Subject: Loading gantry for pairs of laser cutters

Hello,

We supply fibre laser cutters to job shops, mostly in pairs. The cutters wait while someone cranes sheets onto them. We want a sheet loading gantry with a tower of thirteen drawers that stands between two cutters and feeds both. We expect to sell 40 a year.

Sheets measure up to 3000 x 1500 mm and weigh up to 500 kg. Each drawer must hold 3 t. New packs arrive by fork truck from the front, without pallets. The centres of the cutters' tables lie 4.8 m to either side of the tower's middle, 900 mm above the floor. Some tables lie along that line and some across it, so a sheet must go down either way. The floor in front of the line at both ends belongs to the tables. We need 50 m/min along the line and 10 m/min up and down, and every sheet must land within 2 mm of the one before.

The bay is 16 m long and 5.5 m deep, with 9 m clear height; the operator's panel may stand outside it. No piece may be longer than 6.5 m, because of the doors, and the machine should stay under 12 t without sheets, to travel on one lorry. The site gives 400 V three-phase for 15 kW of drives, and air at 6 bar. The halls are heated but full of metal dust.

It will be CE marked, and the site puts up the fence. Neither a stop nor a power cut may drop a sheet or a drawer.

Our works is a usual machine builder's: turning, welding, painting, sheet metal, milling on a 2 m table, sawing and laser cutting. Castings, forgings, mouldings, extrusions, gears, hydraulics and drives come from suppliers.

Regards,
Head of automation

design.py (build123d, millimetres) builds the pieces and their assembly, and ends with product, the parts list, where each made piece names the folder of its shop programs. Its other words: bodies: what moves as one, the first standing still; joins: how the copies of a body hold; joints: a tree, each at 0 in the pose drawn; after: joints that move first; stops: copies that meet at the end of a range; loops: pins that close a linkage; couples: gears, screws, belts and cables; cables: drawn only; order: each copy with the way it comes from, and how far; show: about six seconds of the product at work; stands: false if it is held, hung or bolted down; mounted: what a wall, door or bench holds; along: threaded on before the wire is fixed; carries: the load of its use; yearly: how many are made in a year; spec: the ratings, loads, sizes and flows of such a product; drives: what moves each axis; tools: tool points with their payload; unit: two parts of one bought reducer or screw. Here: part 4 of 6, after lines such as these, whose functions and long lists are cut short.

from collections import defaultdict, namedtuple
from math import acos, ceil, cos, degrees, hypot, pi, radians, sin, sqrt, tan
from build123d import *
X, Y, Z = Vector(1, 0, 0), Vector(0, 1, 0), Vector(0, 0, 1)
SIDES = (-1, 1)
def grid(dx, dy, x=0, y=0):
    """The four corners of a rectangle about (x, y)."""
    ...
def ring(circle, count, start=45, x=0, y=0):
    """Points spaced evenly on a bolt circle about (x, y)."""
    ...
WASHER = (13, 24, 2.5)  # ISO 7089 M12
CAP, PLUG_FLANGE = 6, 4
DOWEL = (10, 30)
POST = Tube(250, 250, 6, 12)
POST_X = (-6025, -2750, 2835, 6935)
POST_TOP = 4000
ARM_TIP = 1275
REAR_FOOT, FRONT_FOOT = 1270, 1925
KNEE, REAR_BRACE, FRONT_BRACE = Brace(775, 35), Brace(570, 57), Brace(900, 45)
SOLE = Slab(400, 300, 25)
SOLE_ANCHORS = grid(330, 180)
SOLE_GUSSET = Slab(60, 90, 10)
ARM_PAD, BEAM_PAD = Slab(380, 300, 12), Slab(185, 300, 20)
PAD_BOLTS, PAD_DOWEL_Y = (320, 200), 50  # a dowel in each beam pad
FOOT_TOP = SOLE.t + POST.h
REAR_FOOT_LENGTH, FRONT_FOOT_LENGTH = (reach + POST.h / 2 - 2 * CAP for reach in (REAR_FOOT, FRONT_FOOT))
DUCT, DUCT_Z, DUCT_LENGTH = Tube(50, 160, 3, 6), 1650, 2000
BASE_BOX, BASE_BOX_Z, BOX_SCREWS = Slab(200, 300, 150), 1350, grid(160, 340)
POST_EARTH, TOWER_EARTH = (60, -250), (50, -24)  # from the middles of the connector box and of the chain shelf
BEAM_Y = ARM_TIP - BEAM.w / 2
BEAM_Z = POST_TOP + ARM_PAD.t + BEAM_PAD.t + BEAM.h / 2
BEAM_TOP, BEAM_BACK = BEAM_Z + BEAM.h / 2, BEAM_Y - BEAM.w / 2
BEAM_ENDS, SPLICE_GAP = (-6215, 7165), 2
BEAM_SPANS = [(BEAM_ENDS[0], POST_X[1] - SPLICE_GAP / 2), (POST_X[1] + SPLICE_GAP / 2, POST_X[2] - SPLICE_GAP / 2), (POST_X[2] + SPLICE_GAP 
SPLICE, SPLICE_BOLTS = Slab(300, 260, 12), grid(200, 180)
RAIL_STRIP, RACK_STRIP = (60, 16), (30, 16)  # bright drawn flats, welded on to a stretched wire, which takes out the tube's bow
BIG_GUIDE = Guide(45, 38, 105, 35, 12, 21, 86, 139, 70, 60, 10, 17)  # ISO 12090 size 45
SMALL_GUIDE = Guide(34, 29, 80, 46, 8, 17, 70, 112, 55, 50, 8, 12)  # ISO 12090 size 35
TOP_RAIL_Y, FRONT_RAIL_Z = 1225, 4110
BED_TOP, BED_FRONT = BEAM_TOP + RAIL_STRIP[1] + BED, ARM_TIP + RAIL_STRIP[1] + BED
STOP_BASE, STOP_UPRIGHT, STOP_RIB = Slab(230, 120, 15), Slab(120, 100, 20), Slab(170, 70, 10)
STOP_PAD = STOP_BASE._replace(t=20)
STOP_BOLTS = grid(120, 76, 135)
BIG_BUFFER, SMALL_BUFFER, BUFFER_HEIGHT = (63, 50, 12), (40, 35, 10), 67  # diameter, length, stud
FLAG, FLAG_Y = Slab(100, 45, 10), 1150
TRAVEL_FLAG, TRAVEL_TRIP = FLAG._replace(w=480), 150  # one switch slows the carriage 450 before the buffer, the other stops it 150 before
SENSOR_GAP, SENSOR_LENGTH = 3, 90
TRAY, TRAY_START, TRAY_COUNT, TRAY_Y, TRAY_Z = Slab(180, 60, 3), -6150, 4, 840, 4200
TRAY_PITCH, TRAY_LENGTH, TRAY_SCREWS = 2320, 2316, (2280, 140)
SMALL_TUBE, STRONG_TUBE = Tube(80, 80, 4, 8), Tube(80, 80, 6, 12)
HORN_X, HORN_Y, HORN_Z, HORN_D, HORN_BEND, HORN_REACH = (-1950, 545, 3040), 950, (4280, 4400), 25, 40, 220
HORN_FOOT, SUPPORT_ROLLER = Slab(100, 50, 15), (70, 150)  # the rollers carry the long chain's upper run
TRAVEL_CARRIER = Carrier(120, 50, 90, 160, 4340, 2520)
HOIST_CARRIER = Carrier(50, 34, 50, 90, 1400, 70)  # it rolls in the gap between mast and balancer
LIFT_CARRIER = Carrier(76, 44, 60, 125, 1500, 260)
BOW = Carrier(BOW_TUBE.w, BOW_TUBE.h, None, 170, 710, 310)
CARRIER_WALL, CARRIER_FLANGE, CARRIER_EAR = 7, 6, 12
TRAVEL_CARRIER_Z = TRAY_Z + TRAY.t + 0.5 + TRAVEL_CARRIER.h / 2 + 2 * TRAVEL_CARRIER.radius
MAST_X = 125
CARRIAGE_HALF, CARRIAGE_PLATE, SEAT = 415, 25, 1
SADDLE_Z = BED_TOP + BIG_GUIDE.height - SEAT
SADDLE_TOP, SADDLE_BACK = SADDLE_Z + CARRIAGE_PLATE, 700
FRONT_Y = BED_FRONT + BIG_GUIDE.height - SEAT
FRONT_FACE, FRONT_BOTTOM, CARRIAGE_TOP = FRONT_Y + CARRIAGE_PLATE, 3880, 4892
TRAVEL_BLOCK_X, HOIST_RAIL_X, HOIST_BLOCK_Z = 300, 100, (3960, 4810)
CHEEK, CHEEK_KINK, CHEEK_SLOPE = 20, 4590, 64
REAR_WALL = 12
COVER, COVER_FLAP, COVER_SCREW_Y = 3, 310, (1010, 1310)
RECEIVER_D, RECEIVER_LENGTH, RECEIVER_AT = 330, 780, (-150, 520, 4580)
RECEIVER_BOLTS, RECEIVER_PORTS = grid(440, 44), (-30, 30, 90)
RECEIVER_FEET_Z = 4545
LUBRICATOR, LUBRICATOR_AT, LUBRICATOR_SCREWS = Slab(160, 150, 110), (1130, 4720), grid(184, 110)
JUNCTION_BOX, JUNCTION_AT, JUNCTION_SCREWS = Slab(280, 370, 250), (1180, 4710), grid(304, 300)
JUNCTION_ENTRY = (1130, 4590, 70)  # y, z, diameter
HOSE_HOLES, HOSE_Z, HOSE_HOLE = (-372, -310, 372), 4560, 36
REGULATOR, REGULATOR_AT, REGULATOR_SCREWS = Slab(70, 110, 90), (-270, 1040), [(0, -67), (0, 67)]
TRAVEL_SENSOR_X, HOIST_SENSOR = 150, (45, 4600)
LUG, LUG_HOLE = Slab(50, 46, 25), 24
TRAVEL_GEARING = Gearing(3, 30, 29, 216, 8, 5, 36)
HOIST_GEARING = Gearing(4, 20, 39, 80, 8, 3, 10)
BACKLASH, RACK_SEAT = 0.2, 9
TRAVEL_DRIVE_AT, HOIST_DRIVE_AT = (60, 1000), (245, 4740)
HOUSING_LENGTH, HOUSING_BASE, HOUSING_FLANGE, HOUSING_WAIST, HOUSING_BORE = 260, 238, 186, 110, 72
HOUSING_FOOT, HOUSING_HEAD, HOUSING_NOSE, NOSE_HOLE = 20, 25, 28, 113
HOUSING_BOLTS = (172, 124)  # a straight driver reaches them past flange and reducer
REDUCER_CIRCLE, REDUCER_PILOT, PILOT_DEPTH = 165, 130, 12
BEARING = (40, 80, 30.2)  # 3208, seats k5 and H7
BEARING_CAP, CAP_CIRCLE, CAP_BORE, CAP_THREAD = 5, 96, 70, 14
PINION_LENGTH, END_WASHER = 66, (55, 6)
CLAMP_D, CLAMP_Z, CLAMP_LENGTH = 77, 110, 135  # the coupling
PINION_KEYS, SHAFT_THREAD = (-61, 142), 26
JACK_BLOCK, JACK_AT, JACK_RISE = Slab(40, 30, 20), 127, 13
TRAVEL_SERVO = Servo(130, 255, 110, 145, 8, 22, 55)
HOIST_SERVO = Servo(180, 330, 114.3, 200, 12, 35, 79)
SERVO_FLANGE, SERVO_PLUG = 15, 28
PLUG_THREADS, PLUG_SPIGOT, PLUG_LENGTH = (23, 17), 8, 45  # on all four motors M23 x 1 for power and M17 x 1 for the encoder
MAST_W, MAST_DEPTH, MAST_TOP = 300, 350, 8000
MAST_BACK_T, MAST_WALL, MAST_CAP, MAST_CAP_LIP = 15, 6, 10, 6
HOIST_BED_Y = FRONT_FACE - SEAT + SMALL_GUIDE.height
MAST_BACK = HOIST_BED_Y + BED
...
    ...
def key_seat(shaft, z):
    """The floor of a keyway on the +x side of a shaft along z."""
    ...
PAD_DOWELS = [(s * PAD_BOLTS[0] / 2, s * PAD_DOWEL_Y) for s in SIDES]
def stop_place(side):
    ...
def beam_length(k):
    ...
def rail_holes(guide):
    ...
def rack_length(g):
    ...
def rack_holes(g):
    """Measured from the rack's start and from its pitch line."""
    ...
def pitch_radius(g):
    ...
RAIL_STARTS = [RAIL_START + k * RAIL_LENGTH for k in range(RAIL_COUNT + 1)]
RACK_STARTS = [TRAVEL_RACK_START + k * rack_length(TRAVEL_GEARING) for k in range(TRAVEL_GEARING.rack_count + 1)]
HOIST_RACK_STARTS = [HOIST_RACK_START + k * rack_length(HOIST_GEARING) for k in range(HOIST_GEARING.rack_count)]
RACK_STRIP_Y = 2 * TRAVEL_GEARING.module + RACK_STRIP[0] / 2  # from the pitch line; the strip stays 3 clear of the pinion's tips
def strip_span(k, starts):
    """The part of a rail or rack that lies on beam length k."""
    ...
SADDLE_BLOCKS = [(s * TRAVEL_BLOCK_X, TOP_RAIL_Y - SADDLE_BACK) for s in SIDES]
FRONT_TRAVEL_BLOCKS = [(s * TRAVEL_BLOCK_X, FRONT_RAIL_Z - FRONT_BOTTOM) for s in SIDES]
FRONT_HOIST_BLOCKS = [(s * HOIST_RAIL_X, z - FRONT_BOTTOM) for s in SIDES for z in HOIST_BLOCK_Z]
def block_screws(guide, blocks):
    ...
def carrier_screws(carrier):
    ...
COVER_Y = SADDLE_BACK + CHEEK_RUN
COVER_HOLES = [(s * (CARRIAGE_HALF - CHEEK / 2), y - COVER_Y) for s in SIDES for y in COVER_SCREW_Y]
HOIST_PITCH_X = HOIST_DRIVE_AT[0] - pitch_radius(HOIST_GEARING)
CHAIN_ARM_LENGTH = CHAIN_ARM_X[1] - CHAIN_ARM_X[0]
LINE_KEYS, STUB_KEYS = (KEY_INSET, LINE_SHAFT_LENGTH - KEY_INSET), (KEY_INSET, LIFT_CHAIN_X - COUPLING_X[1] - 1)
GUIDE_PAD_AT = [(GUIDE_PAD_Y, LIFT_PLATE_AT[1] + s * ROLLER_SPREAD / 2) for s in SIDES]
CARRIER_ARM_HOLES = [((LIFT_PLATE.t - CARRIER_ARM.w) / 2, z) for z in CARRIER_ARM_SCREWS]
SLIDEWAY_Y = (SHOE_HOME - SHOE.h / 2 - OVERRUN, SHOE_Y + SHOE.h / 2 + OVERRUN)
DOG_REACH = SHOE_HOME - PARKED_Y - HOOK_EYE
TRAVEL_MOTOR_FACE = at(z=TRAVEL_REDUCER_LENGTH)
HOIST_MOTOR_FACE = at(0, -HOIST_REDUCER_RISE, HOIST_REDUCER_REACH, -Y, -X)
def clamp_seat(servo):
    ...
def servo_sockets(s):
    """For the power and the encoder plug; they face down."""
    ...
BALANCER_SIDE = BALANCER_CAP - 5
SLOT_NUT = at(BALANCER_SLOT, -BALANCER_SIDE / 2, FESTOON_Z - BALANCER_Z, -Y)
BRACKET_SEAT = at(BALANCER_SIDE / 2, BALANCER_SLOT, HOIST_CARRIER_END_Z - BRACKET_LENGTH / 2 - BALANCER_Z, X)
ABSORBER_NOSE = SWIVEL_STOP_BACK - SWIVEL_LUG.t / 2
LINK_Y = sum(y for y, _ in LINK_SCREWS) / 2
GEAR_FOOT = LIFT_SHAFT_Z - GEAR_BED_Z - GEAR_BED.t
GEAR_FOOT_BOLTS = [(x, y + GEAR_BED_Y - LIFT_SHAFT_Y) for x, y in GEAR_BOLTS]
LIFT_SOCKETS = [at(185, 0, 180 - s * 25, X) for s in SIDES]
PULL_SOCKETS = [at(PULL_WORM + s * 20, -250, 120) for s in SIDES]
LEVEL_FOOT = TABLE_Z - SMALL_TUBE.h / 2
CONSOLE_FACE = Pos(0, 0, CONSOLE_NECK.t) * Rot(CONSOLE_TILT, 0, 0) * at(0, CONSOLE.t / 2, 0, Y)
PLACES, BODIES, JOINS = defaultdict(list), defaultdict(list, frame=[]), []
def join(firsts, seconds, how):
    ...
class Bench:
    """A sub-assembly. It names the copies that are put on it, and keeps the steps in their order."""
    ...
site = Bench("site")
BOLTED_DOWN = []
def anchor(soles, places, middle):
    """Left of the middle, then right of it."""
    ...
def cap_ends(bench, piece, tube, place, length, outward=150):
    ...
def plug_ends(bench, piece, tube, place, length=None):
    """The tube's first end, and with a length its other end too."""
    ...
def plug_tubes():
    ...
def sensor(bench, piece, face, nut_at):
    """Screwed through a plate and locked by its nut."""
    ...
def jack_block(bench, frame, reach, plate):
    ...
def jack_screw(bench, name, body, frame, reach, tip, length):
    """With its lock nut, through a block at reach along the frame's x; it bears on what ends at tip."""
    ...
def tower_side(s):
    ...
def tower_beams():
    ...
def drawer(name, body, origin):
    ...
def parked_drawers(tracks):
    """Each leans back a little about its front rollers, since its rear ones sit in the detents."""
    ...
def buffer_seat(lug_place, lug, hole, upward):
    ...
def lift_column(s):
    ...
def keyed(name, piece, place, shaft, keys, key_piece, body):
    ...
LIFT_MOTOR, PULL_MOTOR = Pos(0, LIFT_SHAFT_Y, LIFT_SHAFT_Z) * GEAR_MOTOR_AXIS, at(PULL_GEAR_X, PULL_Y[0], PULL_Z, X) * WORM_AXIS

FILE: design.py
def drive_line():
    b, turning = Bench("drive line"), "lift shaft"

    def along(x, s=1):
        return at(s * x, LIFT_SHAFT_Y, LIFT_SHAFT_Z, s * X, Z)

    def pillow(x, s):
        b.unit(s * X, 300, ("Pillow block", at(s * x, LIFT_SHAFT_Y, LIFT_SHAFT_Z - PILLOW_HEIGHT)), ("Pillow insert", along(x, s), turning))
        b.screws("Set screw M10x10", along(x, s) * at(LIFT_SHAFT_D / 2 + 10, 0, PILLOW_INSERT.screw_at, X), turning)

    case = at(0, LIFT_SHAFT_Y, LIFT_SHAFT_Z)
    *_, middle = b.unit(Z, 0, ("Lift gearbox", case), ("Lift motor", LIFT_MOTOR), ("Lift brake", LIFT_MOTOR), ("Lift rotor", LIFT_MOTOR, "lift rotor"), ("Lift gear shaft", along(0), turning))
    for s in SIDES:
        inner = b.fit("Shaft coupling", along(COUPLING_X[0], s), body=turning, clamp=middle)
        group, line = keyed(f"line shaft {s:+}", "Line shaft", along(COUPLING_X[0] + 1, s), LIFT_SHAFT_D, LINE_KEYS, "Large key", turning)
        b.take(group, s * X)
        outer = b.fit("Shaft coupling", along(COUPLING_X[1], s), body=turning, clamp=line)
        group, stub = keyed(f"stub shaft {s:+}", "Stub shaft", along(COUPLING_X[1] + 1, s), LIFT_SHAFT_D, STUB_KEYS[:1], "Large key", turning)
        b.take(group, s * X)
        join(inner, line, "clamp")
        join(outer, stub, "clamp")
        pillow(LIFT_CHAIN_X - PILLOW_SPREAD, s)
        b.fit("Large key", along(COUPLING_X[1] + 1, s) * key_seat(LIFT_SHAFT_D, STUB_KEYS[1]), body=turning)
        b.fit("Lift sprocket", along(LIFT_CHAIN_X, s), travel=200, body=turning)
        b.screws("Set screw M10x16", along(LIFT_CHAIN_X, s) * at(-LIFT_SHAFT_D / 2 - 16, 0, SPROCKET_SCREW_AT, -X), turning)
        pillow(LIFT_CHAIN_X + PILLOW_SPREAD, s)
    site.take(b, Z, 300)
    site.screws("Bolt M16x45", on(case * at(z=25 - GEAR_FOOT), GEAR_FOOT_BOLTS))
    feet = [at(s * LIFT_CHAIN_X + k * PILLOW_SPREAD, LIFT_SHAFT_Y, LIFT_SHAFT_Z - PILLOW_HEIGHT + PILLOW_FOOT) for s in SIDES for k in SIDES]
    site.screws("Bolt M16x45", [place for foot in feet for place in on(foot, PILLOW_BOLTS)])


def pin_table():
    b, before = Bench("pin table"), []
    rails = []
    for y in PIN_Y:
        place = at(-TABLE_LENGTH / 2, y, TABLE_Z, X)
        rails.append(b.fit("Table rail", place, Y, weld=before))
        cap_ends(b, "Small cap", rails[-1], place, TABLE_LENGTH)
        if y < PIN_Y[-1]:
            before = b.fit("Table tie", [at(x, y + SMALL_TUBE.w / 2, TABLE_Z, Y) for x in PIN_X], weld=rails[-1])
    for y, rail_copy in zip(PIN_Y, rails):
        b.fit("Table pin", [at(x, y, LEVEL_FOOT) for x in PIN_X], weld=rail_copy)
    BOLTED_DOWN.extend(b.fit("Levelling foot", [at(x, y) for x in PIN_X for y in PIN_Y], -Z))
    site.take(b, Y, 300)


def washed_bolts(bench, piece, places):
    bench.fit("Washer M12", places, travel=41)
    bench.screws(piece, [place * Pos(0, 0, WASHER[2]) for place in places])


def cross_pin(bench, x, shaft):
    bench.fit("Cross pin", at(x, PULL_Y[0] + PULL_HUB / 2, PULL_Z, -Y), travel=60, body="pull shaft", press=shaft)


def pull_drive():
    b, turning = Bench("pull drive", "lift"), "pull shaft"

    def along(x, s=1):
        return at(s * x, PULL_Y[0], PULL_Z, s * X, Y)

    shaft = b.fit("Pull shaft", along(0), body=turning)
    b.unit(X, 600, ("Pull gearmotor", along(PULL_GEAR_X)), ("Pull rotor", PULL_MOTOR, "pull rotor"), ("Pull worm wheel", along(PULL_GEAR_X), turning))
    for x in WORM_PINS:
        cross_pin(b, PULL_GEAR_X + x, shaft)
    for s in SIDES:
        b.fit("Pull sprocket", along(PULL_CHAIN_X, s), body=turning)
        seat = at(s * (LIFT_INSIDE - BEARING_PAD.t), PULL_Y[0], PULL_Z, -s * X)
        b.unit(s * X, 60, ("Flange bearing", seat), ("Flange insert", seat * Pos(0, 0, FLANGE_MIDDLE), turning))
        b.screws("Set screw M6x6", seat * at(PULL_SHAFT_D / 2 + 6, 0, FLANGE_MIDDLE + FLANGE_INSERT.screw_at, X), turning)
    return b, shaft


def take_up_frame(s):
    """On the idler pad, from the idler's axis toward the tower."""
    return at(s * (LIFT_INSIDE - IDLER_PAD.t), PULL_Y[1], PULL_Z, -s * X, -Y)


def on_lift_plate(s, centre, x=LIFT_OUTSIDE):
    return at(s * x, *centre, s * X)


ROLLER_CENTRES = [(LIFT_PLATE_AT[0] + y, LIFT_PLATE_AT[1] + z) for y, z in LIFT_ROLLERS]
LADDER_SENSOR_X, PACK_BARRIER_X = COLUMN_INSIDE - LADDER_TOOTH.t - SENSOR_GAP, LIFT_OUTSIDE + 10 - SENSOR_LENGTH
OUT_SENSOR = (BAR_TAB_X + SENSOR_GAP, SHOE_Y + BAR_TAB_Y, LIFT_ARM_Z + LIFT_ARM.h / 2 + SWITCH_RISE)
LIFT_BOX = at(LIFT_BOX_X, LIFT_BEAM_Y - LIFT_BEAM.w / 2, LIFT_BEAM_Z, -Y, Z)

def lift_frame(b):
    arms, plates, slideways, top = [], [], [], LIFT_ARM_Z + LIFT_ARM.h / 2
    for s in SIDES:
        place = at(s * (LIFT_INSIDE + LIFT_ARM.w / 2), LIFT_ARM_Y[0] + CAP, LIFT_ARM_Z, Y)
        arms.append(b.fit("Lift arm", place, s * X))
        if s < 0:
            members = b.fit("Cross member", [at(-LIFT_INSIDE, y, CROSS_Z, X) for y in CROSS_Y])
        join(members, arms[-1], "weld")
        cap_ends(b, "Lift arm cap", arms[-1], place, LIFT_ARM_LENGTH)
    beam_copy = b.fit("Lift beam", at(-LIFT_BEAM_HALF, LIFT_BEAM_Y, LIFT_BEAM_Z, X), -Z, weld=arms)
    for s, arm in zip(SIDES, arms):
        plates.append(b.fit("Lift plate", at(s * (LIFT_OUTSIDE - LIFT_PLATE.t / 2) - LIFT_PLATE.t / 2, *LIFT_PLATE_AT, X), s * X, weld=[arm, beam_copy]))
        b.fit("Roller pad", [on_lift_plate(s, centre) for centre in ROLLER_CENTRES], weld=plates[-1])
        b.fit("Chain lug", at(s * LIFT_CHAIN_X, CHAIN_LUG_Y + (1 + s) * CHAIN_LUG.t / 2, LIFT_PLATE_AT[1], -s * Y), s * X, weld=plates[-1])
        b.fit("Bearing pad", at(s * LIFT_INSIDE, PULL_Y[0], PULL_Z, -s * X), weld=arm)
        jack_block(b, take_up_frame(s), TAKE_UP_JACK, b.fit("Idler pad", take_up_frame(s) * Pos(0, 0, -IDLER_PAD.t), weld=arm))
        slideways.append(b.fit("Slideway", at(s * LIFT_INSIDE, SLIDEWAY_Y[0], SLIDEWAY_Z + (1 - s) * SLIDEWAY[1] / 2, s * Z, s * X), Z, weld=arm))
        nose = at(s * STRIP_X, LIFT_ARM_Y[0] - STRIP_OVERHANG, top, Z, Y)
        b.fit("Strip nose", nose, weld=arm)
        b.fit("Arm strip", nose * at(NOSE_LENGTH, 0, RUNNING_STRIP[1] / 2, X), Z, weld=arm)
    b.fit("Switch bracket", at(SWITCH_BRACKET_X, OUT_SENSOR[1], top + SWITCH_BRACKET.h / 2, X), Z, weld=arms[1])
    b.fit("Torque plate", at(PULL_GEAR_X + PULL_GEAR_WIDTH / 2, PULL_Y[0], PULL_Z, X), -Y, 300, weld=members[0])
    return plates, slideways


def lift_side(b, s):
    """What meets the column and its chain."""
    seats = [on_lift_plate(s, centre, LIFT_OUTSIDE + ROLLER_PAD.t) for centre in ROLLER_CENTRES]
    b.fit("Lift roller", seats, travel=LIFT_ROLLER.length)
    b.fit("Thin nut M24", [seat * at(z=-ROLLER_PAD.t, up=-Z) for seat in seats], travel=30)
    pads = [on_lift_plate(s, centre) for centre in GUIDE_PAD_AT]
    for piece, z in (("Pad packer", 0), ("Pad shim", PAD_PACKER.t), ("Guide pad", PAD_PACKER.t + PAD_SHIM.t)):
        b.fit(piece, [pad * Pos(0, 0, z) for pad in pads])
    b.screws("Screw M8x55", [hole for pad in pads for hole in on(pad * at(z=-LIFT_PLATE.t, up=-Z), GUIDE_PAD_SCREWS)])
    lock = on_lift_plate(s, LOCK_AT, LIFT_BEAM_HALF)
    b.unit(-s * X, 60, ("Lock case", lock), ("Lock bolt", lock, f"lock {s:+}"))
    b.fit("Screw M10x40", on(lock * at(z=-LOCK_FLANGE.t, up=-Z), LOCK_SCREWS), travel=LOCK_BODY[1] + 60)
    b.fit("Chain anchor", at(s * LIFT_CHAIN_X, CHAIN_LUG_Y, LIFT_PLATE_AT[1], -Y), s * X)
    b.screws("Bolt M12x40", on(at(s * LIFT_CHAIN_X, CHAIN_LUG_Y + CHAIN_LUG.t, LIFT_PLATE_AT[1], Y), CLEVIS_BOLTS))


def lift_sensors(b, left_plate):
    for centre in (LIMIT_SENSOR, SHELF_SENSOR):
        sensor(b, "Proximity switch", at(LADDER_SENSOR_X, *centre, -X), LADDER_SENSOR_X - LIFT_BEAM_HALF)
    for centre in (HOME_SENSOR, DRAWER_SENSOR):
        sensor(b, "Proximity switch", at(*centre, LIFT_LEVEL - SENSOR_GAP, -Z), LIFT_LEVEL - SENSOR_GAP - SLIDEWAY_Z)
    sensor(b, "Proximity switch", at(*OUT_SENSOR, X), SWITCH_BRACKET_X + SWITCH_BRACKET.t - OUT_SENSOR[0])
    sensor(b, "Light barrier", at(PACK_BARRIER_X, *PACK_BARRIER, X), LIFT_OUTSIDE - PACK_BARRIER_X)
    b.fit("Reflector", at(-LIFT_BEAM_HALF, *PACK_BARRIER, X), glue=left_plate)
    b.fit("Lift box", LIFT_BOX)
    b.screws("Screw M6x12", on(LIFT_BOX * at(z=4), HEAD_BOX_SCREWS))


def puller(b):
    drive, shaft = pull_drive()
    b.take(drive, -Y, 300)
    b.screws("Bolt M8x25", on(at(PULL_GEAR_X + PULL_GEAR_WIDTH / 2 + TORQUE_PLATE.t, PULL_Y[0], PULL_Z, X), PULL_GEAR_BOLTS))
    shoes = []
    for k, s in enumerate(SIDES, 1):
        washed_bolts(b, "Bolt M12x35", on(at(s * (LIFT_INSIDE - BEARING_PAD.t - FLANGE_FOOT), PULL_Y[0], PULL_Z, -s * X), FLANGE_BOLTS))
        for step in b.steps[-2:]:
            step["aside"] = {f"Pull sprocket-{k}": [-s * 120, 0, 0]}  # it is pinned once the bolts are in
        cross_pin(b, s * (PULL_CHAIN_X + SPROCKET_PIN), shaft)
        b.fit("Take up plate", take_up_frame(s))
        washed_bolts(b, "Bolt M12x35", on(take_up_frame(s) * at(z=TAKE_UP.t), TAKE_UP_BOLTS))
        jack_screw(b, f"take-up {s:+}", "lift", take_up_frame(s), TAKE_UP_JACK, TAKE_UP_END, 50)
        axle = at(s * PULL_CHAIN_X, PULL_Y[1], PULL_Z, s * X)
        b.unit(Y, 150, ("Pull idler", axle, f"pull idler {s:+}"), ("Pull idler hub", axle))
        b.screws("Bolt M16x65", axle * at(z=-PULL_CHAIN.width / 2 - 2, up=-Z))
        b.step(b.add("Pull chain", at(s * PULL_CHAIN_X, PULL_Y[0], PULL_Z, X, -Z)), in_place="threaded")
        shoe = Bench(f"shoe {s:+}", "puller")
        shoes.append(shoe.fit("Puller shoe", at(s * SHOE_X, SHOE_Y, SHOE_Z, right=s * X)))
        shoe.fit("Attachment link", at(s * (SHOE_X + SHOE.w), SHOE_Y + LINK_Y, SHOE_Z + LINK_SCREWS[0][1], s * X))
        shoe.screws("Screw M6x60", [at(s * SHOE_X, SHOE_Y + y, SHOE_Z + z, -s * X) for y, z in LINK_SCREWS])
        b.take(shoe, -s * X)
    bar = Bench("pull bar", "puller", Pos(0, SHOE_Y, SHOE_Z + SHOE.t))
    plate = bar.fit("Pull bar", at())
    bar.fit("Pull dog", [at(s * HOOK_X, -DOG_REACH, PULL_BAR.t / 2, X) for s in SIDES], -Y, weld=plate)
    b.take(bar)
    b.fit("Screw M8x35", on(bar.origin * at(z=PULL_BAR.t), [(s * (SHOE_X + x), y) for s in SIDES for x, y in SHOE_SCREWS]), body="puller")
    return shoes


def lift():
    """It is lowered over the pin table, and pushed sideways onto the left column."""
    b = Bench("lift", "lift")
    plates, slideways = lift_frame(b)
    shoes = puller(b)
    for s in SIDES:
        lift_side(b, s)
    lift_sensors(b, plates[0])
    for k, s in enumerate(SIDES, 1):
        b.fit("Truck sign", at(s * (LIFT_INSIDE + LIFT_ARM.w / 2), LIFT_ARM_Y[1], LIFT_ARM_Z, Y), glue=f"Lift arm cap-{2 * k}")
    site.take(b, path=[[60, 0, 0], [0, 60, 0], [0, 0, 760], [0, LIFT_ARM_Y[1], 0]])
    return plates, slideways, shoes


def lift_chains():
    for s in SIDES:
        site.step(site.add("Lift chain", at(s * LIFT_CHAIN_X, LIFT_SHAFT_Y, IDLER_Z, X)), in_place="threaded")
    place = at(LIFT_OUTSIDE - LIFT_PLATE.t + CARRIER_ARM.w / 2, LIFT_PLATE_AT[0] - LIFT_PLATE.w / 2, CARRIER_ARM_Z, -Y)
    site.fit("Carrier arm", place, X, 350, "lift")
    site.screws("Bolt M8x25", on(place * at(z=CARRIER_ARM.t), CARRIER_ARM_HOLES), "lift")
    site.step(site.add("Lift energy chain", LIFT_CARRIER_PLACE), X)
    site.screws("Screw M6x16", on(LIFT_CARRIER_PLACE * at(z=-CARRIER_FLANGE, up=-Z), carrier_screws(LIFT_CARRIER)))
    site.fit("Earth stud", LIFT_CARRIER_PLACE * Pos(*TOWER_EARTH, CARRIER_SHELF.t), travel=10)


def brace_place(brace, side, corner_z, rise):
    """rise is 1 for the knee, which climbs to the arm, and -1 for a brace that falls to the foot."""
    a = radians(brace.angle)
    z = corner_z - rise * (brace.reach * tan(a) - POST.w / 2 / cos(a))
    return at(0, side * POST.h / 2, z, Vector(0, side * cos(a), rise * sin(a)), Vector(0, side * sin(a), -rise * cos(a)))


def post(k):
    b, inner = Bench(f"post {k + 1}", origin=Pos(POST_X[k], 0)), k in (1, 2)
    s, reach, length, brace, which = (1, FRONT_FOOT, FRONT_FOOT_LENGTH, FRONT_BRACE, "Front") if inner else (-1, REAR_FOOT, REAR_FOOT_LENGTH, REAR_BRACE, "Rear")
    place = at(0, s * (CAP - POST.h / 2), FOOT_TOP - POST.h / 2, s * Y)
    foot = b.fit(which + " foot", place)
    cap_ends(b, "Post cap", foot, place, length)
    sole_y = (s * (SOLE.h - POST.h) / 2, s * (reach - SOLE.h / 2))
    soles = b.fit("Post sole", [at(0, y) for y in sole_y], -Z, weld=foot)
    for side in SIDES:
        for name, sole in zip(b.fit("Sole gusset", [at(side * POST.w / 2, y + side * SOLE_GUSSET.t / 2, SOLE.t, -side * Y) for y in sole_y], side * X, weld=foot), soles):
            join(name, sole, "weld")
    upright = b.fit("Feed post" if k == 2 else "Post", at(z=FOOT_TOP), weld=foot)
    b.fit("Post cap", at(z=POST_TOP - CAP), weld=upright)
    arm = b.fit("Post arm", at(0, POST.h / 2, POST_TOP - POST.h / 2, Y), weld=upright)
    b.fit("Post cap", at(0, ARM_TIP - CAP, POST_TOP - POST.h / 2, Y), weld=arm)
    b.fit(which + " brace", brace_place(brace, s, FOOT_TOP, -1), X, 400, weld=[upright, foot])
    b.fit("Knee brace", brace_place(KNEE, 1, POST_TOP - POST.h, 1), X, 400, weld=[upright, arm])
    pad = b.fit("Arm pad", at(0, BEAM_Y, POST_TOP), weld=arm)
    for side in SIDES if inner else ():
        b.fit("Pad gusset", at(side * POST.w / 2, BEAM_Y - side * SOLE_GUSSET.t / 2, POST_TOP, side * Y, side * X), side * X, weld=[arm, pad])
    if k == 2:
        place = at((POST.w + DUCT.w) / 2, 0, DUCT_Z)
        plug_ends(b, "Duct bush", b.fit("Cable duct", place, X, weld=upright), place, DUCT_LENGTH)
    site.take(b, Z, 300)
    anchor(soles, [place for y in sole_y for place in on(at(POST_X[k], y, SOLE.t), SOLE_ANCHORS)], POST_X[k])
    if k == 2:
        place = at(POST_X[k] + POST.w / 2, 0, BASE_BOX_Z, X)
        site.fit("Connector box", place)
        site.screws("Screw M6x12", on(place * at(z=4), BOX_SCREWS))
        site.fit("Earth stud", place * Pos(*POST_EARTH), travel=10)


RACK_Y = TRAVEL_DRIVE_AT[1] + pitch_radius(TRAVEL_GEARING)


def lay(bench, piece, place, base):
    """A rail or rack, on the bed that is cast for it."""
    bed_copy = bench.add(piece + " bed", place)
    bench.step(bed_copy, in_place="poured")
    join(bed_copy, base, "glue")
    bench.fit(piece, place)


def under(strips, x0, x1):
    return [strip_copy for strip_copy, (start, end) in zip(strips, BEAM_SPANS) if start < x1 and x0 < end]


def chain_support(b, k, tube):
    horn, length = at(HORN_X[k], HORN_Y, HORN_Z[0], Z, -Y), SUPPORT_ROLLER[1]
    horn_copy = b.fit("Chain horn", horn, weld=b.fit("Horn foot", horn * at(z=-HORN_FOOT.t, right=Y), -Y, weld=tube))
    axle = horn * at(HORN_BEND + 2, 0, HORN_Z[1] - HORN_Z[0], X)
    _, hub = b.unit(-Y, 2 * length, ("Support roller", axle, f"support roller {k + 1}"), ("Support roller hub", axle))
    join(hub, horn_copy, "clamp")


def beam():
    pads, top_strips, front_strips, rack_strips = [], [], [], []
    for k, which in enumerate(("Left", "Middle", "Right")):
        b, (x0, x1) = Bench(f"beam {k + 1}"), BEAM_SPANS[k]
        place = at(x0 + CAP, BEAM_Y, BEAM_Z, X)
        tube = b.fit(which + " beam", place)
        cap_ends(b, "Beam cap", tube, place, beam_length(k))
        places = [at(x + s * (ARM_PAD.w - BEAM_PAD.w) / 2, BEAM_Y, POST_TOP + ARM_PAD.t, right=s * X) for x in POST_X for s in SIDES if x0 < x + s * BEAM_PAD.w / 2 < x1]
        pads += b.fit("Beam pad", places, -Z, weld=tube)
        start = strip_span(k, RAIL_STARTS)[0]
        top_strips.append(b.fit(which + " rail strip", at(start, TOP_RAIL_Y, BEAM_TOP + RAIL_STRIP[1] / 2, X), Z, weld=tube))
        front_strips.append(b.fit(which + " rail strip", at(start, ARM_TIP + RAIL_STRIP[1] / 2, FRONT_RAIL_Z, X, -Z), Y, weld=tube))
        rack_strips.append(b.fit(which + " rack strip", at(strip_span(k, RACK_STARTS)[0], RACK_Y + RACK_STRIP_Y, BEAM_TOP + RACK_STRIP[1] / 2, X), Z, weld=tube))
        for x in (TRAY_START + i * TRAY_PITCH for i in range(TRAY_COUNT + 1)):
            if x0 < x < x1:
                place = at(x, TRAY_Y - TRAY.w / 2, TRAY_Z - STRONG_TUBE.h / 2, Y)
                plug_ends(b, "Large tube plug", b.fit("Tray bracket", place, -Y, weld=tube), place)
        for i, x in enumerate(HORN_X):
            if x0 < x < x1:
                chain_support(b, i, tube)
        for s, end in zip(SIDES, TRAVEL_RANGE):
            if x0 < end < x1:
                x = MAST_X + end + s * (TRAVEL_FLAG.w / 2 - TRAVEL_SENSOR_X - TRAVEL_TRIP)
                b.fit("Travel flag", at(x, FLAG_Y + TRAVEL_FLAG.t / 2, BEAM_TOP + TRAVEL_FLAG.h / 2, -Y), Z, weld=tube)
                b.fit("Stop pad", stop_place(s) * at(z=-STOP_PAD.t), weld=tube)
        site.take(b, Z, 500)
    for dowel, pad in zip(site.fit("Dowel", [place for x in POST_X for place in on(at(x, BEAM_Y, POST_TOP + 1), PAD_DOWELS)], -Z, 35), pads):
        join(dowel, pad, "press")
    site.screws("Bolt M16x30", [place for x in POST_X for place in on(at(x, BEAM_Y, POST_TOP, -Z), grid(*PAD_BOLTS))])
    site.fit("Splice plate", [at(x, BEAM_BACK, BEAM_Z, -Y) for x in POST_X[1:3]])
    site.screws("Bolt M8x20", [place for x in POST_X[1:3] for place in on(at(x, BEAM_BACK - SPLICE.t, BEAM_Z, -Y), SPLICE_BOLTS)])
    for y, z, up, strips in ((TOP_RAIL_Y, BED_TOP, Z, top_strips), (BED_FRONT, FRONT_RAIL_Z, Y, front_strips)):
        rails = [at(x, y, z, up, X) for x in RAIL_STARTS[:-1]]
        for place, *span in zip(rails, RAIL_STARTS, RAIL_STARTS[1:]):
            lay(site, "Travel rail", place, under(strips, *span))
        site.screws("Screw M12x40", [hole for place in rails for hole in on(place * at(z=BIG_GUIDE.seat), rail_holes(BIG_GUIDE))])
    racks = [at(x, RACK_Y, BED_TOP) for x in RACK_STARTS[:-1]]
    for place, *span in zip(racks, RACK_STARTS, RACK_STARTS[1:]):
        lay(site, "Travel rack", place, under(rack_strips, *span))
    site.screws("Screw M8x35", [hole for place in racks for hole in on(place * at(z=TRAVEL_GEARING.width - RACK_SEAT), rack_holes(TRAVEL_GEARING))])
    trays = [at(TRAY_START + (k + 0.5) * TRAY_PITCH, TRAY_Y, TRAY_Z) for k in range(TRAY_COUNT)]
    site.fit("Cable tray", trays, -Y, 300)
    site.screws("Button screw M6x10", [hole for place in trays for hole in on(place * at(z=TRAY.t), grid(*TRAY_SCREWS))])


def end_stop(s):
    b = Bench(f"end stop {s:+}", origin=stop_place(s))
    base = b.fit("Stop base", at())
    upright = b.fit("Stop upright", at(0, 0, STOP_BASE.t + STOP_UPRIGHT.h / 2, X), Z, weld=base)
    b.fit("Stop rib", at(STOP_UPRIGHT.t, STOP_RIB.t / 2, STOP_BASE.t, -Y), Z, weld=[base, upright])
    buffer_copy = b.fit("Large buffer", at(0, 0, STOP_BASE.t + BUFFER_HEIGHT, -X), travel=30)
    site.take(b)
    site.screws("Bolt M12x30", on(stop_place(s) * at(z=STOP_BASE.t), STOP_BOLTS))
    return buffer_copy


CARRIAGE = Pos(MAST_X, 0)
TRAVEL_DRIVE = CARRIAGE * at(*TRAVEL_DRIVE_AT, SADDLE_TOP, Z, Y)  # x points at the rack
HOIST_DRIVE = CARRIAGE * at(HOIST_DRIVE_AT[0], FRONT_Y, HOIST_DRIVE_AT[1], -Y, -X)
TRAVEL_MOTOR = TRAVEL_DRIVE * Pos(0, 0, HOUSING_LENGTH) * TRAVEL_MOTOR_FACE * Rot(0, 0, -90)
HOIST_MOTOR = HOIST_DRIVE * Pos(0, 0, HOUSING_LENGTH) * HOIST_MOTOR_FACE * Rot(0, 0, -90)
TRAVEL_JACK, HOIST_JACK = (drive * Rot(0, 0, turn) for drive, turn in ((TRAVEL_DRIVE, 180), (HOIST_DRIVE, 135)))
TRAVEL_CARRIER_PLACE = CARRIAGE * at(-CARRIAGE_HALF, TRAY_Y, TRAVEL_CARRIER_Z, X, -Y)
CHAIN_ARM_Y = MAST_BACK + MAST_DEPTH + CHAIN_ARM.w / 2
BOW_PLACE = CARRIAGE * at(BOW_X, CHAIN_ARM_Y, CHAIN_ARM_Z - CHAIN_ARM.h / 2, Z, -X)
HOIST_CARRIER_X, HOIST_CARRIER_Y = BALANCER_SIDE / 2 + CUP_ARM.w + HOIST_CARRIER.w / 2 - BALANCER_AT[0], BALANCER_AT[1] + BALANCER_SLOT + 2 * HOIST_CARRIER.radius
HOIST_CARRIER_PLACE = CARRIAGE * at(HOIST_CARRIER_X, HOIST_CARRIER_Y, MAST_SHELF_Z, Z, -X)
LIFT_CARRIER_PLACE = at(TOWER_X + (TOWER_TUBE.w + CARRIER_SHELF.w) / 2, LIFT_CARRIER_Y, CARRIER_SHELF_Z)


def carriage():
    b = Bench("carriage", "carriage", CARRIAGE)
    front_place, saddle_place = at(0, FRONT_FACE, FRONT_BOTTOM, -Y), at(0, SADDLE_BACK, SADDLE_Z)
    front = b.fit("Front plate", front_place)
    saddle = b.fit("Saddle", saddle_place, -Y, weld=front)
    for jack, plate in ((TRAVEL_JACK, saddle), (HOIST_JACK, front)):
        jack_block(b, CARRIAGE.inverse() * jack, JACK_AT, plate)
    cheeks = [b.fit(piece, at(x, SADDLE_BACK, SADDLE_TOP, X), s * X, weld=[front, saddle]) for piece, x, s in (("Left cheek", -CARRIAGE_HALF, -1), ("Right cheek", CARRIAGE_HALF - CHEEK, 1))]
    b.fit("Rear wall", at(0, SADDLE_BACK + REAR_WALL, SADDLE_TOP, -Y), weld=[saddle, *cheeks])
    for s in SIDES:
        x = s * BALANCER_AT[0]
        shelf = b.fit("Balancer shelf", at(x, BALANCER_AT[1], BALANCER_Z - BALANCER_SHELF.t), Y, weld=front)
        b.fit("Shelf rib", at(x - s * 20 - SHELF_RIB.t / 2, FRONT_FACE, BALANCER_Z, X), Z, weld=[front, shelf])
        b.fit("Balancer stay", at(x, BALANCER_AT[1], STAY_Z), Y, weld=front)
    lugs = [at(0, FRONT_FACE + LUG.h / 2, z) for z in (HOIST_BUFFER_Z[0] + SMALL_BUFFER[1], HOIST_BUFFER_Z[1] - SMALL_BUFFER[1] - LUG.t)]
    b.fit("Stop lug", lugs, Y, weld=front)
    buffers = [b.fit("Small buffer", buffer_seat(lug, LUG, LUG_HOLE, k > 0), travel=20) for k, lug in zip(SIDES, lugs)]
    b.fit("Grommet", [at(x, FRONT_FACE, HOSE_Z, Y) for x in HOSE_HOLES], travel=30, press=front)
    b.fit("Travel block", [at(s * TRAVEL_BLOCK_X, TOP_RAIL_Y, BED_TOP) for s in SIDES], -Z)
    b.screws("Screw M10x40", on(saddle_place * at(z=CARRIAGE_PLATE), block_screws(BIG_GUIDE, SADDLE_BLOCKS)))
    b.fit("Travel block", [at(s * TRAVEL_BLOCK_X, BED_FRONT, FRONT_RAIL_Z, Y, X) for s in SIDES], -Y)
    b.screws("Screw M10x40", [at(x, FRONT_FACE, FRONT_BOTTOM + z, Y) for x, z in block_screws(BIG_GUIDE, FRONT_TRAVEL_BLOCKS)])
    for s in SIDES:
        face = BEAM_TOP + FLAG.h + SENSOR_GAP
        sensor(b, "Proximity switch", at(s * TRAVEL_SENSOR_X, FLAG_Y, face), SADDLE_TOP - face)
        face = MAST_BACK - FLAG.h - SENSOR_GAP
        sensor(b, "Proximity switch", at(s * HOIST_SENSOR[0], face, HOIST_SENSOR[1], -Y), face - FRONT_Y)
    for piece, place, screws in (("Air regulator", at(*REGULATOR_AT, SADDLE_TOP), REGULATOR_SCREWS),
                                 ("Lubricator", at(-CARRIAGE_HALF, *LUBRICATOR_AT, -X), LUBRICATOR_SCREWS),
                                 ("Junction box", at(CARRIAGE_HALF, *JUNCTION_AT, X), JUNCTION_SCREWS)):
        b.fit(piece, place)
        b.screws("Screw M6x16", on(place * at(z=4), screws))
    site.take(b, X, BEAM_ENDS[1] + 2 * CARRIAGE_HALF)
    return saddle, buffers


def mast():
    b, middle = Bench("mast", "mast", CARRIAGE), MAST_BACK + MAST_BACK_T + MAST_SIDE / 2
    back = b.fit("Mast back", at(0, MAST_BACK + MAST_BACK_T, MAST_Z, -Y))
    sides = b.fit("Mast side", [at(x, middle, MAST_Z, X) for x in (-MAST_W / 2, MAST_W / 2 - MAST_WALL)], Y, weld=back)
    b.fit("Mast rib", [at(0, middle, z, Vector(0, 1, 1).normalized(), X) for z in WINDOW_Z], Y, MAST_DEPTH, weld=sides)
    front = b.fit("Mast front", at(0, MAST_BACK + MAST_DEPTH, MAST_Z, -Y), Y, weld=sides)
    b.fit("Mast cap", at(0, LINE_Y, MAST_TOP - MAST_CAP), weld=[back, front, *sides])
    foot = b.fit("Mast foot", at(0, LINE_Y, MAST_FOOT_Z), -Z, weld=[back, front, *sides])
    for s, side in zip(SIDES, sides):
        for y, wall in ((MAST_BACK + MAST_BACK_T / 2, back), (MAST_BACK + MAST_DEPTH - MAST_GUSSET.t / 2, front)):
            b.fit("Mast gusset", at(s * MAST_W / 2, y + s * MAST_GUSSET.t / 2, MAST_Z, -s * Y), s * X, 400, weld=[foot, wall])
    heights = (HOIST_BUFFER_Z[0] - HOIST_RANGE[1] - LUG.t, HOIST_BUFFER_Z[1] - HOIST_RANGE[0])
    lugs = b.fit("Stop lug", [at(0, MAST_BACK - LUG.h / 2, z, right=-X) for z in heights], -Y, weld=back)
    flags = [at(s * HOIST_SENSOR[0] - FLAG.t / 2, MAST_BACK - FLAG.h / 2, HOIST_SENSOR[1] - end - 30, X, Z) for s, end in zip(SIDES, HOIST_RANGE[::-1])]
    b.fit("Switch flag", flags, -Y, weld=back)
    rack_top = HOIST_RACK_STARTS[-1] + rack_length(HOIST_GEARING)
    b.fit("Stop lug", at(RACK_WING[0] - LUG.w / 2, MAST_BACK - LUG.h / 2, rack_top, right=-X), -Y, weld=back)  # the racks thrust against it
    b.fit("Mast shelf", at(HOIST_CARRIER_X, HOIST_CARRIER_Y, MAST_SHELF_Z), -X, weld=sides[0])
    rails = [at(s * HOIST_RAIL_X, HOIST_BED_Y, HOIST_RAIL_Z, -Y, Z) for s in SIDES]
    for place in rails:
        lay(b, "Hoist rail", place, back)
    b.screws("Screw M8x35", [hole for place in rails for hole in on(place * at(z=SMALL_GUIDE.seat), rail_holes(SMALL_GUIDE))])
    racks = [at(HOIST_PITCH_X, HOIST_BED_Y, z, -Y, Z) for z in HOIST_RACK_STARTS]
    for place in racks:
        lay(b, "Hoist rack", place, back)
    b.screws("Screw M8x45", [hole for place in racks for hole in on(place * at(z=HOIST_GEARING.width - RACK_SEAT), rack_holes(HOIST_GEARING))])
    for z in HOIST_BLOCK_Z:
        b.fit("Hoist block", [at(s * HOIST_RAIL_X, HOIST_BED_Y, z, -Y, Z) for s in SIDES], Z, MAST_LENGTH, "carriage")
    arm, place = Bench("chain arm", "mast"), CARRIAGE * at(CHAIN_ARM_X[0], CHAIN_ARM_Y, CHAIN_ARM_Z, X)
    tube = arm.fit("Chain arm", place)
    cap_ends(arm, "Chain arm cap", tube, place, CHAIN_ARM_LENGTH)
    plug_ends(arm, "Bow bush", arm.fit("Cable bow", BOW_PLACE, -Z, weld=tube), BOW_PLACE * at(0, 2 * BOW.radius, BOW.free_leg - BOW.fixed_leg, -Z))
    b.take(arm, Y)
    b.fit("Screw M6x12", on(at(0, MAST_BACK + MAST_DEPTH + CHAIN_ARM.wall, CHAIN_ARM_Z, Y), CHAIN_ARM_SCREWS))
    b.fit("Dowel", on(at(0, LINE_Y, MAST_FOOT_Z - DOWEL[1] / 3), DOWELS), -Z, press=foot)
    site.take(b, Y, 500)
    for blocks, aside in ((FRONT_HOIST_BLOCKS[::2], -200 * Z), (FRONT_HOIST_BLOCKS[1::2], 200 * Z)):
        site.screws_aside("Screw M8x35", [CARRIAGE * at(x, FRONT_Y, FRONT_BOTTOM + z, -Y) for x, z in block_screws(SMALL_GUIDE, blocks)], aside, "carriage")
    return lugs


def pinion_drive(axis, place, motor_face, jack, path):
    b, turning = Bench(axis.lower() + " drive", "carriage", place), axis.lower() + " pinion"
    b.fit("Drive housing", at())
    b.unit(-Z, 60, ("Bearing outer ring", at(z=-HOUSING_NOSE)), ("Bearing inner ring", at(z=-HOUSING_NOSE), turning))
    b.fit("Bearing cap", at(z=-HOUSING_NOSE, up=-Z))
    b.screws("Button screw M6x16", on(at(z=-HOUSING_NOSE - BEARING_CAP, up=-Z), ring(CAP_CIRCLE, 4)))
    shaft = Bench(axis.lower() + " shaft", turning, place)
    shaft_copy = shaft.fit("Pinion shaft", at())
    shaft.fit("Small key", key_seat(BEARING[0], PINION_KEYS[1]))
    coupling = shaft.fit("Drive coupling", at(z=CLAMP_Z), clamp=shaft_copy)
    b.take(shaft, Z, 400)
    b.fit("Small key", key_seat(BEARING[0], PINION_KEYS[0]), body=turning)
    b.fit(axis + " pinion", at(z=-HOUSING_NOSE), -Z, body=turning)
    b.fit("End washer", at(z=-HOUSING_NOSE - PINION_LENGTH, up=-Z), body=turning)
    b.fit("Bolt M12x30", at(z=-HOUSING_NOSE - PINION_LENGTH - END_WASHER[1], up=-Z), body=turning)
    seat = at(z=HOUSING_LENGTH)
    _, output, _ = b.unit(Z, 150, (axis + " reducer", seat), (axis + " reducer output", seat, turning), (axis + " reducer input", seat * motor_face, axis.lower() + " rotor"))
    join(coupling, output, "clamp")
    b.fit("Screw M10x40", on(at(z=HOUSING_LENGTH - HOUSING_HEAD, up=-Z), ring(REDUCER_CIRCLE, 4)), travel=HOUSING_LENGTH + 100)
    site.take(b, path=path)
    for piece, z in (("Washer M12", HOUSING_FOOT), ("Screw M12x45", HOUSING_FOOT + WASHER[2])):
        site.fit(piece, on(place * at(z=z), grid(*HOUSING_BOLTS)), travel=450, body="carriage")
    jack_screw(site, axis.lower(), "carriage", jack, JACK_AT, HOUSING_BASE / 2, 40)


def balancer(s):
    b = Bench(f"balancer {s:+}", "carriage", CARRIAGE * at(s * BALANCER_AT[0], BALANCER_AT[1], BALANCER_Z))
    b.unit(Z, 0, ("Balancer", at()), ("Balancer rod", at(z=MAST_Z - BALANCER_Z), "mast"))
    if s < 0:
        b.fit("Festoon clamp", SLOT_NUT)
        b.fit("Chain bracket", Pos(CUP_ARM.w / 2, 0, -BRACKET_LENGTH / 2) * Pos(BRACKET_SEAT.position), X)
        b.fit("Screw M6x12", on(BRACKET_SEAT * at(z=CUP_ARM.wall), BRACKET_SCREWS))
    site.take(b, Z, 1300)
    site.screws("Screw M10x35", on(b.origin * at(z=-BALANCER_SHELF.t, up=-Z), BALANCER_SCREWS), "carriage")
    site.screws("Bolt M20x50", b.origin * at(z=MAST_FOOT_Z - BALANCER_Z, up=-Z), "mast")

def carriage_fittings():
    site.fit("Air receiver", CARRIAGE * at(*RECEIVER_AT, X), -Y, body="carriage")
    site.screws("Bolt M10x25", on(CARRIAGE * at(RECEIVER_AT[0], SADDLE_BACK + REAR_WALL, RECEIVER_FEET_Z, Y), RECEIVER_BOLTS), "carriage")
    cover = CARRIAGE * at(0, COVER_Y, CARRIAGE_TOP)
    site.fit("Carriage cover", cover, travel=450, body="carriage")
    site.fit("Button screw M6x12", on(cover * at(z=COVER), COVER_HOLES), travel=15, body="carriage")
    for axis, place, s, screw in (("Travel", TRAVEL_MOTOR, TRAVEL_SERVO, "Screw M8x30"), ("Hoist", HOIST_MOTOR, HOIST_SERVO, "Screw M12x35")):
        _, rotor = site.unit(Z, 150, (axis + " motor", place, "carriage"), (axis + " rotor", place, axis.lower() + " rotor"))
        site.fit(screw, on(place * at(z=SERVO_FLANGE), ring(s.circle, 4)), travel=s.length, body="carriage")
        site.fit("Screw M6x20", place * Rot(0, 0, 90) * clamp_seat(s), body=axis.lower() + " rotor")
        join(axis + " reducer input-1", rotor, "clamp")
    for s in SIDES:
        balancer(s)
    for piece, place, c, body, way in (("Travel energy chain", TRAVEL_CARRIER_PLACE, TRAVEL_CARRIER, "carriage", Z), ("Hoist energy chain", HOIST_CARRIER_PLACE, HOIST_CARRIER, "mast", Y)):
        site.fit(piece, place, way, 500, body)
        site.fit("Screw M6x16", on(place * at(z=-CARRIER_FLANGE, up=-Z), carrier_screws(c)), travel=17, body=body)


HEAD = Pos(MAST_X, LINE_Y)
CUP_ARM_UNDER = CUP_ARM_Z - CUP_ARM.h / 2
NOZZLE_AT, PROBE_AT = ((x + s * PROBE_REACH, PROBE_Y) for s, x in zip(SIDES, CUP_X[::2]))


def swivel():
    b = Bench("swivel", "mast", HEAD)
    plate = b.fit("Swivel plate", at(z=SWIVEL_PLATE_Z))
    stops = [at(SWIVEL_STOP_R, -SWIVEL_STOP_BACK, SWIVEL_PLATE_Z, -Y), at(-SWIVEL_STOP_BACK, SWIVEL_STOP_R, SWIVEL_PLATE_Z, -X)]
    b.fit("Absorber block", [stop * Pos(0, -ABSORBER_BLOCK.h / 2) for stop in stops], -Z, weld=plate)
    absorbers = [b.fit("Shock absorber", stop * Pos(0, -ABSORBER_DROP, -ABSORBER_NOSE)) for stop in stops]
    b.unit(Z, 100, ("Swivel actuator", at(z=MAST_FOOT_Z)), ("Swivel vane", at(z=MAST_FOOT_Z), "head"))
    b.screws("Screw M10x30", on(at(z=SWIVEL_PLATE_Z, up=-Z), ACTUATOR_SCREWS))
    site.take(b, -Z, 350)
    site.screws("Screw M8x30", [HEAD * at(x, y, SWIVEL_PLATE_Z, -Z) for x, y in SWIVEL_SCREWS], "mast")
    site.unit(-Z, 150, ("Slewing ring outer", HEAD * at(z=RING_TOP), "mast"), ("Slewing ring inner", HEAD * at(z=RING_TOP), "head"))
    site.fit("Screw M16x65", on(HEAD * at(z=RING_TOP - RING_SEAT, up=-Z), RING_OUTER_BOLTS), body="mast")
    return absorbers


def head():
    b = Bench("head", "head", HEAD)
    arm_places = [at(x, -CUP_ARM_LENGTH / 2, CUP_ARM_Z, Y) for x in CUP_X]
    arms = b.fit("Cup arm", arm_places)
    for s in SIDES:
        place = at(-SPINE_LENGTH / 2, s * SPINE_Y, SPINE_TOP - SMALL_TUBE.h / 2, X)
        spine = b.fit("Head spine", place, Z, weld=arms)
        cap_ends(b, "Small cap", spine, place, SPINE_LENGTH)
        b.fit("Cell pad", [at(x, y, SPINE_TOP, right=Y) for x, y in LOAD_CELLS if s * y > 0], weld=spine)
    stems = [at(x, y, CUP_ARM_UNDER) for x in CUP_X for y in CUP_Y]
    probes = [at(*xy, CUP_ARM_UNDER + CUP_ARM.h, right=Y) for xy in (NOZZLE_AT, PROBE_AT)]
    for arm, place, x in zip(arms, arm_places, CUP_X):
        b.fit("Stem bush", [at(x, y, CUP_ARM_UNDER) for y in CUP_Y], weld=arm)
        plug_ends(b, "Small tube plug", arm, place, CUP_ARM_LENGTH)
    for s, x, arm, probe in zip(SIDES, CUP_X[::2], arms[::2], probes):
        place = at(x - s * CUP_ARM.w / 2, PROBE_Y, CUP_ARM_Z + CUP_ARM.h, s * X)
        bracket = b.fit("Nozzle bracket", place, Z, weld=arm)
        b.fit("Stem bush", probe, weld=bracket)
        plug_ends(b, "Small tube plug", bracket, place, PROBE_ARM_LENGTH)
    b.fit("Load cell", on(at(z=HEAD_UNDER - LOAD_CELL[1]), LOAD_CELLS))
    top = Bench("head plate", "head", HEAD)
    plate = top.fit("Head plate", at(z=HEAD_UNDER))
    top.fit("Swivel lug", at(SWIVEL_STOP_R, SWIVEL_LUG.t / 2, HEAD_TOP + SWIVEL_LUG.h / 2, -Y), Z, weld=plate)
    top.fit("Swivel hub", at(z=HEAD_TOP - RING_RECESS))
    top.screws("Screw M10x35", on(at(z=HEAD_UNDER, up=-Z), HUB_SCREWS))
    for piece, s in (("Ejector block", -1), ("Head box", 1)):
        place = at(s * HEAD_BOX_X, 0, HEAD_UNDER, -Z)
        top.fit(piece, place)
        top.screws("Screw M6x16", on(place * at(z=4), HEAD_BOX_SCREWS))
    b.take(top)
    b.screws("Bolt M12x30", on(at(z=HEAD_TOP), LOAD_CELLS))
    for place in stems + probes:
        b.unit(-Z, 150, ("Stem guide", place), ("Sprung stem", place))
    b.fit("Thin nut M20", [place * Pos(0, 0, CUP_ARM.h) for place in stems + probes])
    b.fit("Suction cup", [place * Pos(0, 0, -STEM_DROP) for place in stems], -Z)
    for piece, place in zip(("Air nozzle", "Double sheet sensor"), probes):
        b.fit(piece, place * Pos(0, 0, -STEM_DROP), -Z)
    site.take(b, -Z, 350)
    site.fit("Bolt M12x35", on(HEAD * at(z=HEAD_UNDER, up=-Z), RING_INNER_BOLTS), body="head")


PEDESTAL = Pos(*PEDESTAL_AT) * Rot(0, 0, PEDESTAL_TURN)
POLE_Z = PEDESTAL_RISE + PEDESTAL_BASE.t
DESK_Z = POLE_Z + POLE_LENGTH


def pedestal():
    BOLTED_DOWN.extend(site.fit("Floor stud", on(PEDESTAL, PEDESTAL_FEET)))
    b = Bench("pedestal", origin=PEDESTAL)
    base = b.fit("Pedestal base", at(z=PEDESTAL_RISE))
    collar = b.fit("Pole collar", at(z=POLE_Z), weld=base)
    pole = b.fit("Pedestal pole", at(z=POLE_Z), weld=[base, collar])
    desk = b.fit("Pedestal desk", at(z=DESK_Z), weld=pole)
    b.fit("Pedestal handle", at(0, HANDLE_Y, DESK_Z), -Z, weld=desk)
    b.fit("Console socket", at(z=PEDESTAL_RISE, up=-Z, right=-X))
    face = at(z=DESK_Z + DESK.t) * CONSOLE_FACE
    b.unit(Z, 150, ("Console", at(z=DESK_Z + DESK.t)), ("Screen gasket", face * Pos(0, SCREEN_Z, -SCREEN.t)), ("Touch screen", face * Pos(0, SCREEN_Z)))
    b.screws("Screw M6x16", on(at(z=DESK_Z, up=-Z), CONSOLE_SCREWS))
    for piece, places in (("Mode button", BUTTON_X[:3]), ("Start button", BUTTON_X[3:5]), ("Stop button", BUTTON_X[5:])):
        b.fit(piece, on(face, [(x, BUTTON_Z) for x in places]))
    site.take(b)
    site.fit("Nut M10", on(PEDESTAL * at(z=POLE_Z), PEDESTAL_FEET), travel=20)


def plug_in(motor, sockets, body):
    """Gives the backs of the motor's power and encoder plugs."""
    places = [PLACES[motor][0] * socket for socket in sockets]
    for piece, place in zip(("Motor plug", "Encoder plug"), places):
        site.fit(piece, place, travel=PLUG_SPIGOT + 1, body=body)
    return [(place * Pos(0, 0, PLUG_LENGTH)).position for place in places]


TRACKS = [tower_side(s) for s in SIDES]
tower_beams()
plug_tubes()
parked_drawers(TRACKS)
pin_table()
LIFT_BUFFERS = lift_column(-1)
LIFT_PLATES, SLIDEWAYS, SHOES = lift()
lift_column(1)
drive_line()
lift_chains()
WORKING_DRAWER, _ = drawer("working drawer", "drawer", Pos(0, PARKED_Y + PULL_STROKE, LIFT_LEVEL))
site.take(WORKING_DRAWER, Z, 400)
for number in range(len(POST_X)):
    post(number)
beam()
SADDLE, HOIST_BUFFERS = carriage()
TRAVEL_BUFFERS = [end_stop(s) for s in SIDES]
MAST_LUGS = mast()
pinion_drive("Hoist", HOIST_DRIVE, HOIST_MOTOR_FACE, HOIST_JACK, [[0, -800, 0]])
pinion_drive("Travel", TRAVEL_DRIVE, TRAVEL_MOTOR_FACE, TRAVEL_JACK, [[0, 0, 130], [-40, 0, 0], [0, 0, 700]])
carriage_fittings()
ABSORBERS = swivel()
head()
pedestal()
plug_tubes()
TRAVEL_PLUGS, HOIST_PLUGS = ([p - CARRIAGE.position for p in plug_in(motor, servo_sockets(s), "carriage")] for motor, s in (("Travel motor", TRAVEL_SERVO), ("Hoist motor", HOIST_SERVO)))
LIFT_PLUGS, PULL_PLUGS = plug_in("Lift motor", LIFT_SOCKETS, "frame"), plug_in("Pull gearmotor", PULL_SOCKETS, "lift")


# ---------------------------------------------------------------- cables and hoses

POWER, ENCODER, SIGNAL, AIR = "#1c1c1e rubber", "#26402c rubber", "#3a3b3e rubber", "#27425f plastic"
EARTH = "#6f9a2a plastic"
BEND, PLUGGED = 3.4, 4  # a bend's radius in diameters; how far an end goes into its plug


def way(body, *points, origin=Location(), radius=None):
    return [(body, (origin * Pos(*p)).position, radius) for p in points]


def cable(d, finish, *ways):
    """Straight runs between corners, each corner rounded."""
    corners = [corner for w in ways for corner in w]
    runs = [(b[1] - a[1]).normalized() for a, b in zip(corners, corners[1:])]
    through = [(corners[0][0], corners[0][1] - runs[0] * PLUGGED, runs[0])]
    for (body, place, radius), before, after in zip(corners[1:], runs, runs[1:]):
        back = (radius or BEND * d) * tan(radians(before.get_angle(after)) / 2)
        for point, run in ((place - before * back, before), (place + after * back, after)):
            if (point - through[-1][1]).length > 1:
                through.append((body, point, run))
    through.append((corners[-1][0], corners[-1][1] + runs[-1] * PLUGGED, runs[-1]))
    return {"d": d, "finish": finish, "through": [[body, [round(v, 2) for v in point], [round(v, 4) for v in run]] for body, point, run in through]}


def in_carriage(*points):
    return way("carriage", *points, origin=CARRIAGE)


def in_mast(*points):
    return way("mast", *points, origin=HEAD)


def on_head(*points):
    return way("head", *points, origin=HEAD)


def in_chain(body, place, c, lane):
    """From the end with the flange, round the bend, and out of the other end."""
    bottom = -c.fixed_leg - c.radius
    return way(body, (lane, 0, 0), origin=place) + way(body, (lane, 0, bottom), (lane, 2 * c.radius, bottom), origin=place, radius=c.radius) + \
        way(body, (lane, 2 * c.radius, c.free_leg - c.fixed_leg), origin=place)


DUCT_X, TRAY_END = POST_X[2] + (POST.w + DUCT.w) / 2, TRAY_START + TRAY_COUNT * TRAY_PITCH
TRAY_RUN_Z, ARM_RUN_Z = TRAVEL_CARRIER_Z - 2 * TRAVEL_CARRIER.radius, POST_TOP - POST.h / 2


def to_carriage(lane, turn_x):
    """Up the duct, along the arm, into the tray and through the chain."""
    y = TRAY_Y + lane
    return way("frame", (DUCT_X, lane, BASE_BOX_Z + BASE_BOX.h / 2), (DUCT_X, lane, ARM_RUN_Z - lane), (DUCT_X, y, ARM_RUN_Z - lane), (TRAY_END + 120, y, ARM_RUN_Z - lane),
               (TRAY_END + 120, y, TRAY_RUN_Z), (TRAY_END - 100, y, TRAY_RUN_Z)) + in_chain("carriage", TRAVEL_CARRIER_PLACE, TRAVEL_CARRIER, -lane)[::-1] + \
        in_carriage((turn_x, y, TRAVEL_CARRIER_Z))


def travel_motor_cable(d, finish, lane, turn_x, z, plug):
    return cable(d, finish, to_carriage(lane, turn_x), in_carriage((turn_x, TRAY_Y + lane, z), (turn_x + 120, plug.Y, z), (plug.X, plug.Y, z), plug))


def hoist_motor_cable(d, finish, lane, plug):
    z = HOIST_DRIVE_AT[1] - 120
    return cable(d, finish, to_carriage(lane, -320), in_carriage((-200, TRAY_Y + lane, z), (plug.X, plug.Y, z), plug))


def from_junction(dy, dz, turn_x=300):
    return in_carriage(*[(x, JUNCTION_ENTRY[0] + dy, JUNCTION_ENTRY[1] + dz) for x in (CARRIAGE_HALF, turn_x)])


def from_receiver(port, turn_y, z):
    x = RECEIVER_AT[0] + RECEIVER_PORTS[port]
    return in_carriage((x, SADDLE_BACK, RECEIVER_FEET_Z), (x, SADDLE_BACK + 100, RECEIVER_FEET_Z), (x, turn_y, z))


RISER_Y, LOW_HOSE_Z = FRONT_FACE + CABLE_HOLE, SADDLE_TOP + 25


def to_balancer(x, turn_y):
    port = BALANCER_Z + 30
    return in_carriage((x, turn_y, HOSE_Z), (x, RISER_Y - 6, HOSE_Z), (x, RISER_Y - 6, port), (x, BALANCER_AT[1] - BALANCER_CAP / 2, port))


def to_swivel(s):
    """Through the front plate, up to the clamp on the balancer, through chain, bow and arm, and down the mast; s picks one of two lanes."""
    x, z, lane = HOSE_HOLES[1] + 7 * s, HOSE_Z + 5 * s, 8 * s
    clamp_x, chain_x, bow_x, arm_z = BALANCER_SLOT - BALANCER_AT[0] + lane, HOIST_CARRIER_X - lane, BOW_X + lane, CHAIN_ARM_Z - 13 * s
    low, high = HOIST_CARRIER_END_Z + 80 - lane, MAST_SHELF_Z + 80 - lane
    return (in_carriage((x, FRONT_Y - 50, z), (x, RISER_Y, z), *[(lane - BALANCER_AT[0], RISER_Y, STAY_Z + k * 100) for k in SIDES], (clamp_x, RISER_Y, FESTOON_Z - FESTOON_CLAMP),
                        (clamp_x, RISER_Y, low), (chain_x, RISER_Y, low), (chain_x, BALANCER_AT[1] + BALANCER_SLOT, low))
            + in_chain("mast", HOIST_CARRIER_PLACE, HOIST_CARRIER, lane)[-2:0:-1]
            + way("mast", (chain_x, HOIST_CARRIER_Y, high), (bow_x, HOIST_CARRIER_Y, high), (bow_x, CHAIN_ARM_Y - 2 * BOW.radius, high), origin=CARRIAGE)
            + in_chain("mast", BOW_PLACE, BOW, -lane)[-2:0:-1]
            + way("mast", (bow_x, CHAIN_ARM_Y, arm_z), (0, CHAIN_ARM_Y, arm_z), origin=CARRIAGE) + in_mast((0, 9 * s, arm_z), (0, 9 * s, MAST_FOOT_Z + ACTUATOR_TOP)))


def through_swivel(s):
    """From the actuator down through the ring, and up in a loop to the ejectors (-1) or the terminal box (1)."""
    x, y, z, port = SWIVEL_HOSE[0] - 7, -8 * s, MAST_FOOT_Z + ACTUATOR_TOP - 30, (s * (HEAD_BOX_X - 20), HEAD_BOX.h / 2 - 20)
    return in_mast((-44, y, z), (x, y, z), (x, y, CUP_ARM_UNDER - 60)) + on_head((*port, CUP_ARM_UNDER - 60), (*port, HEAD_UNDER - HEAD_BOX.t))
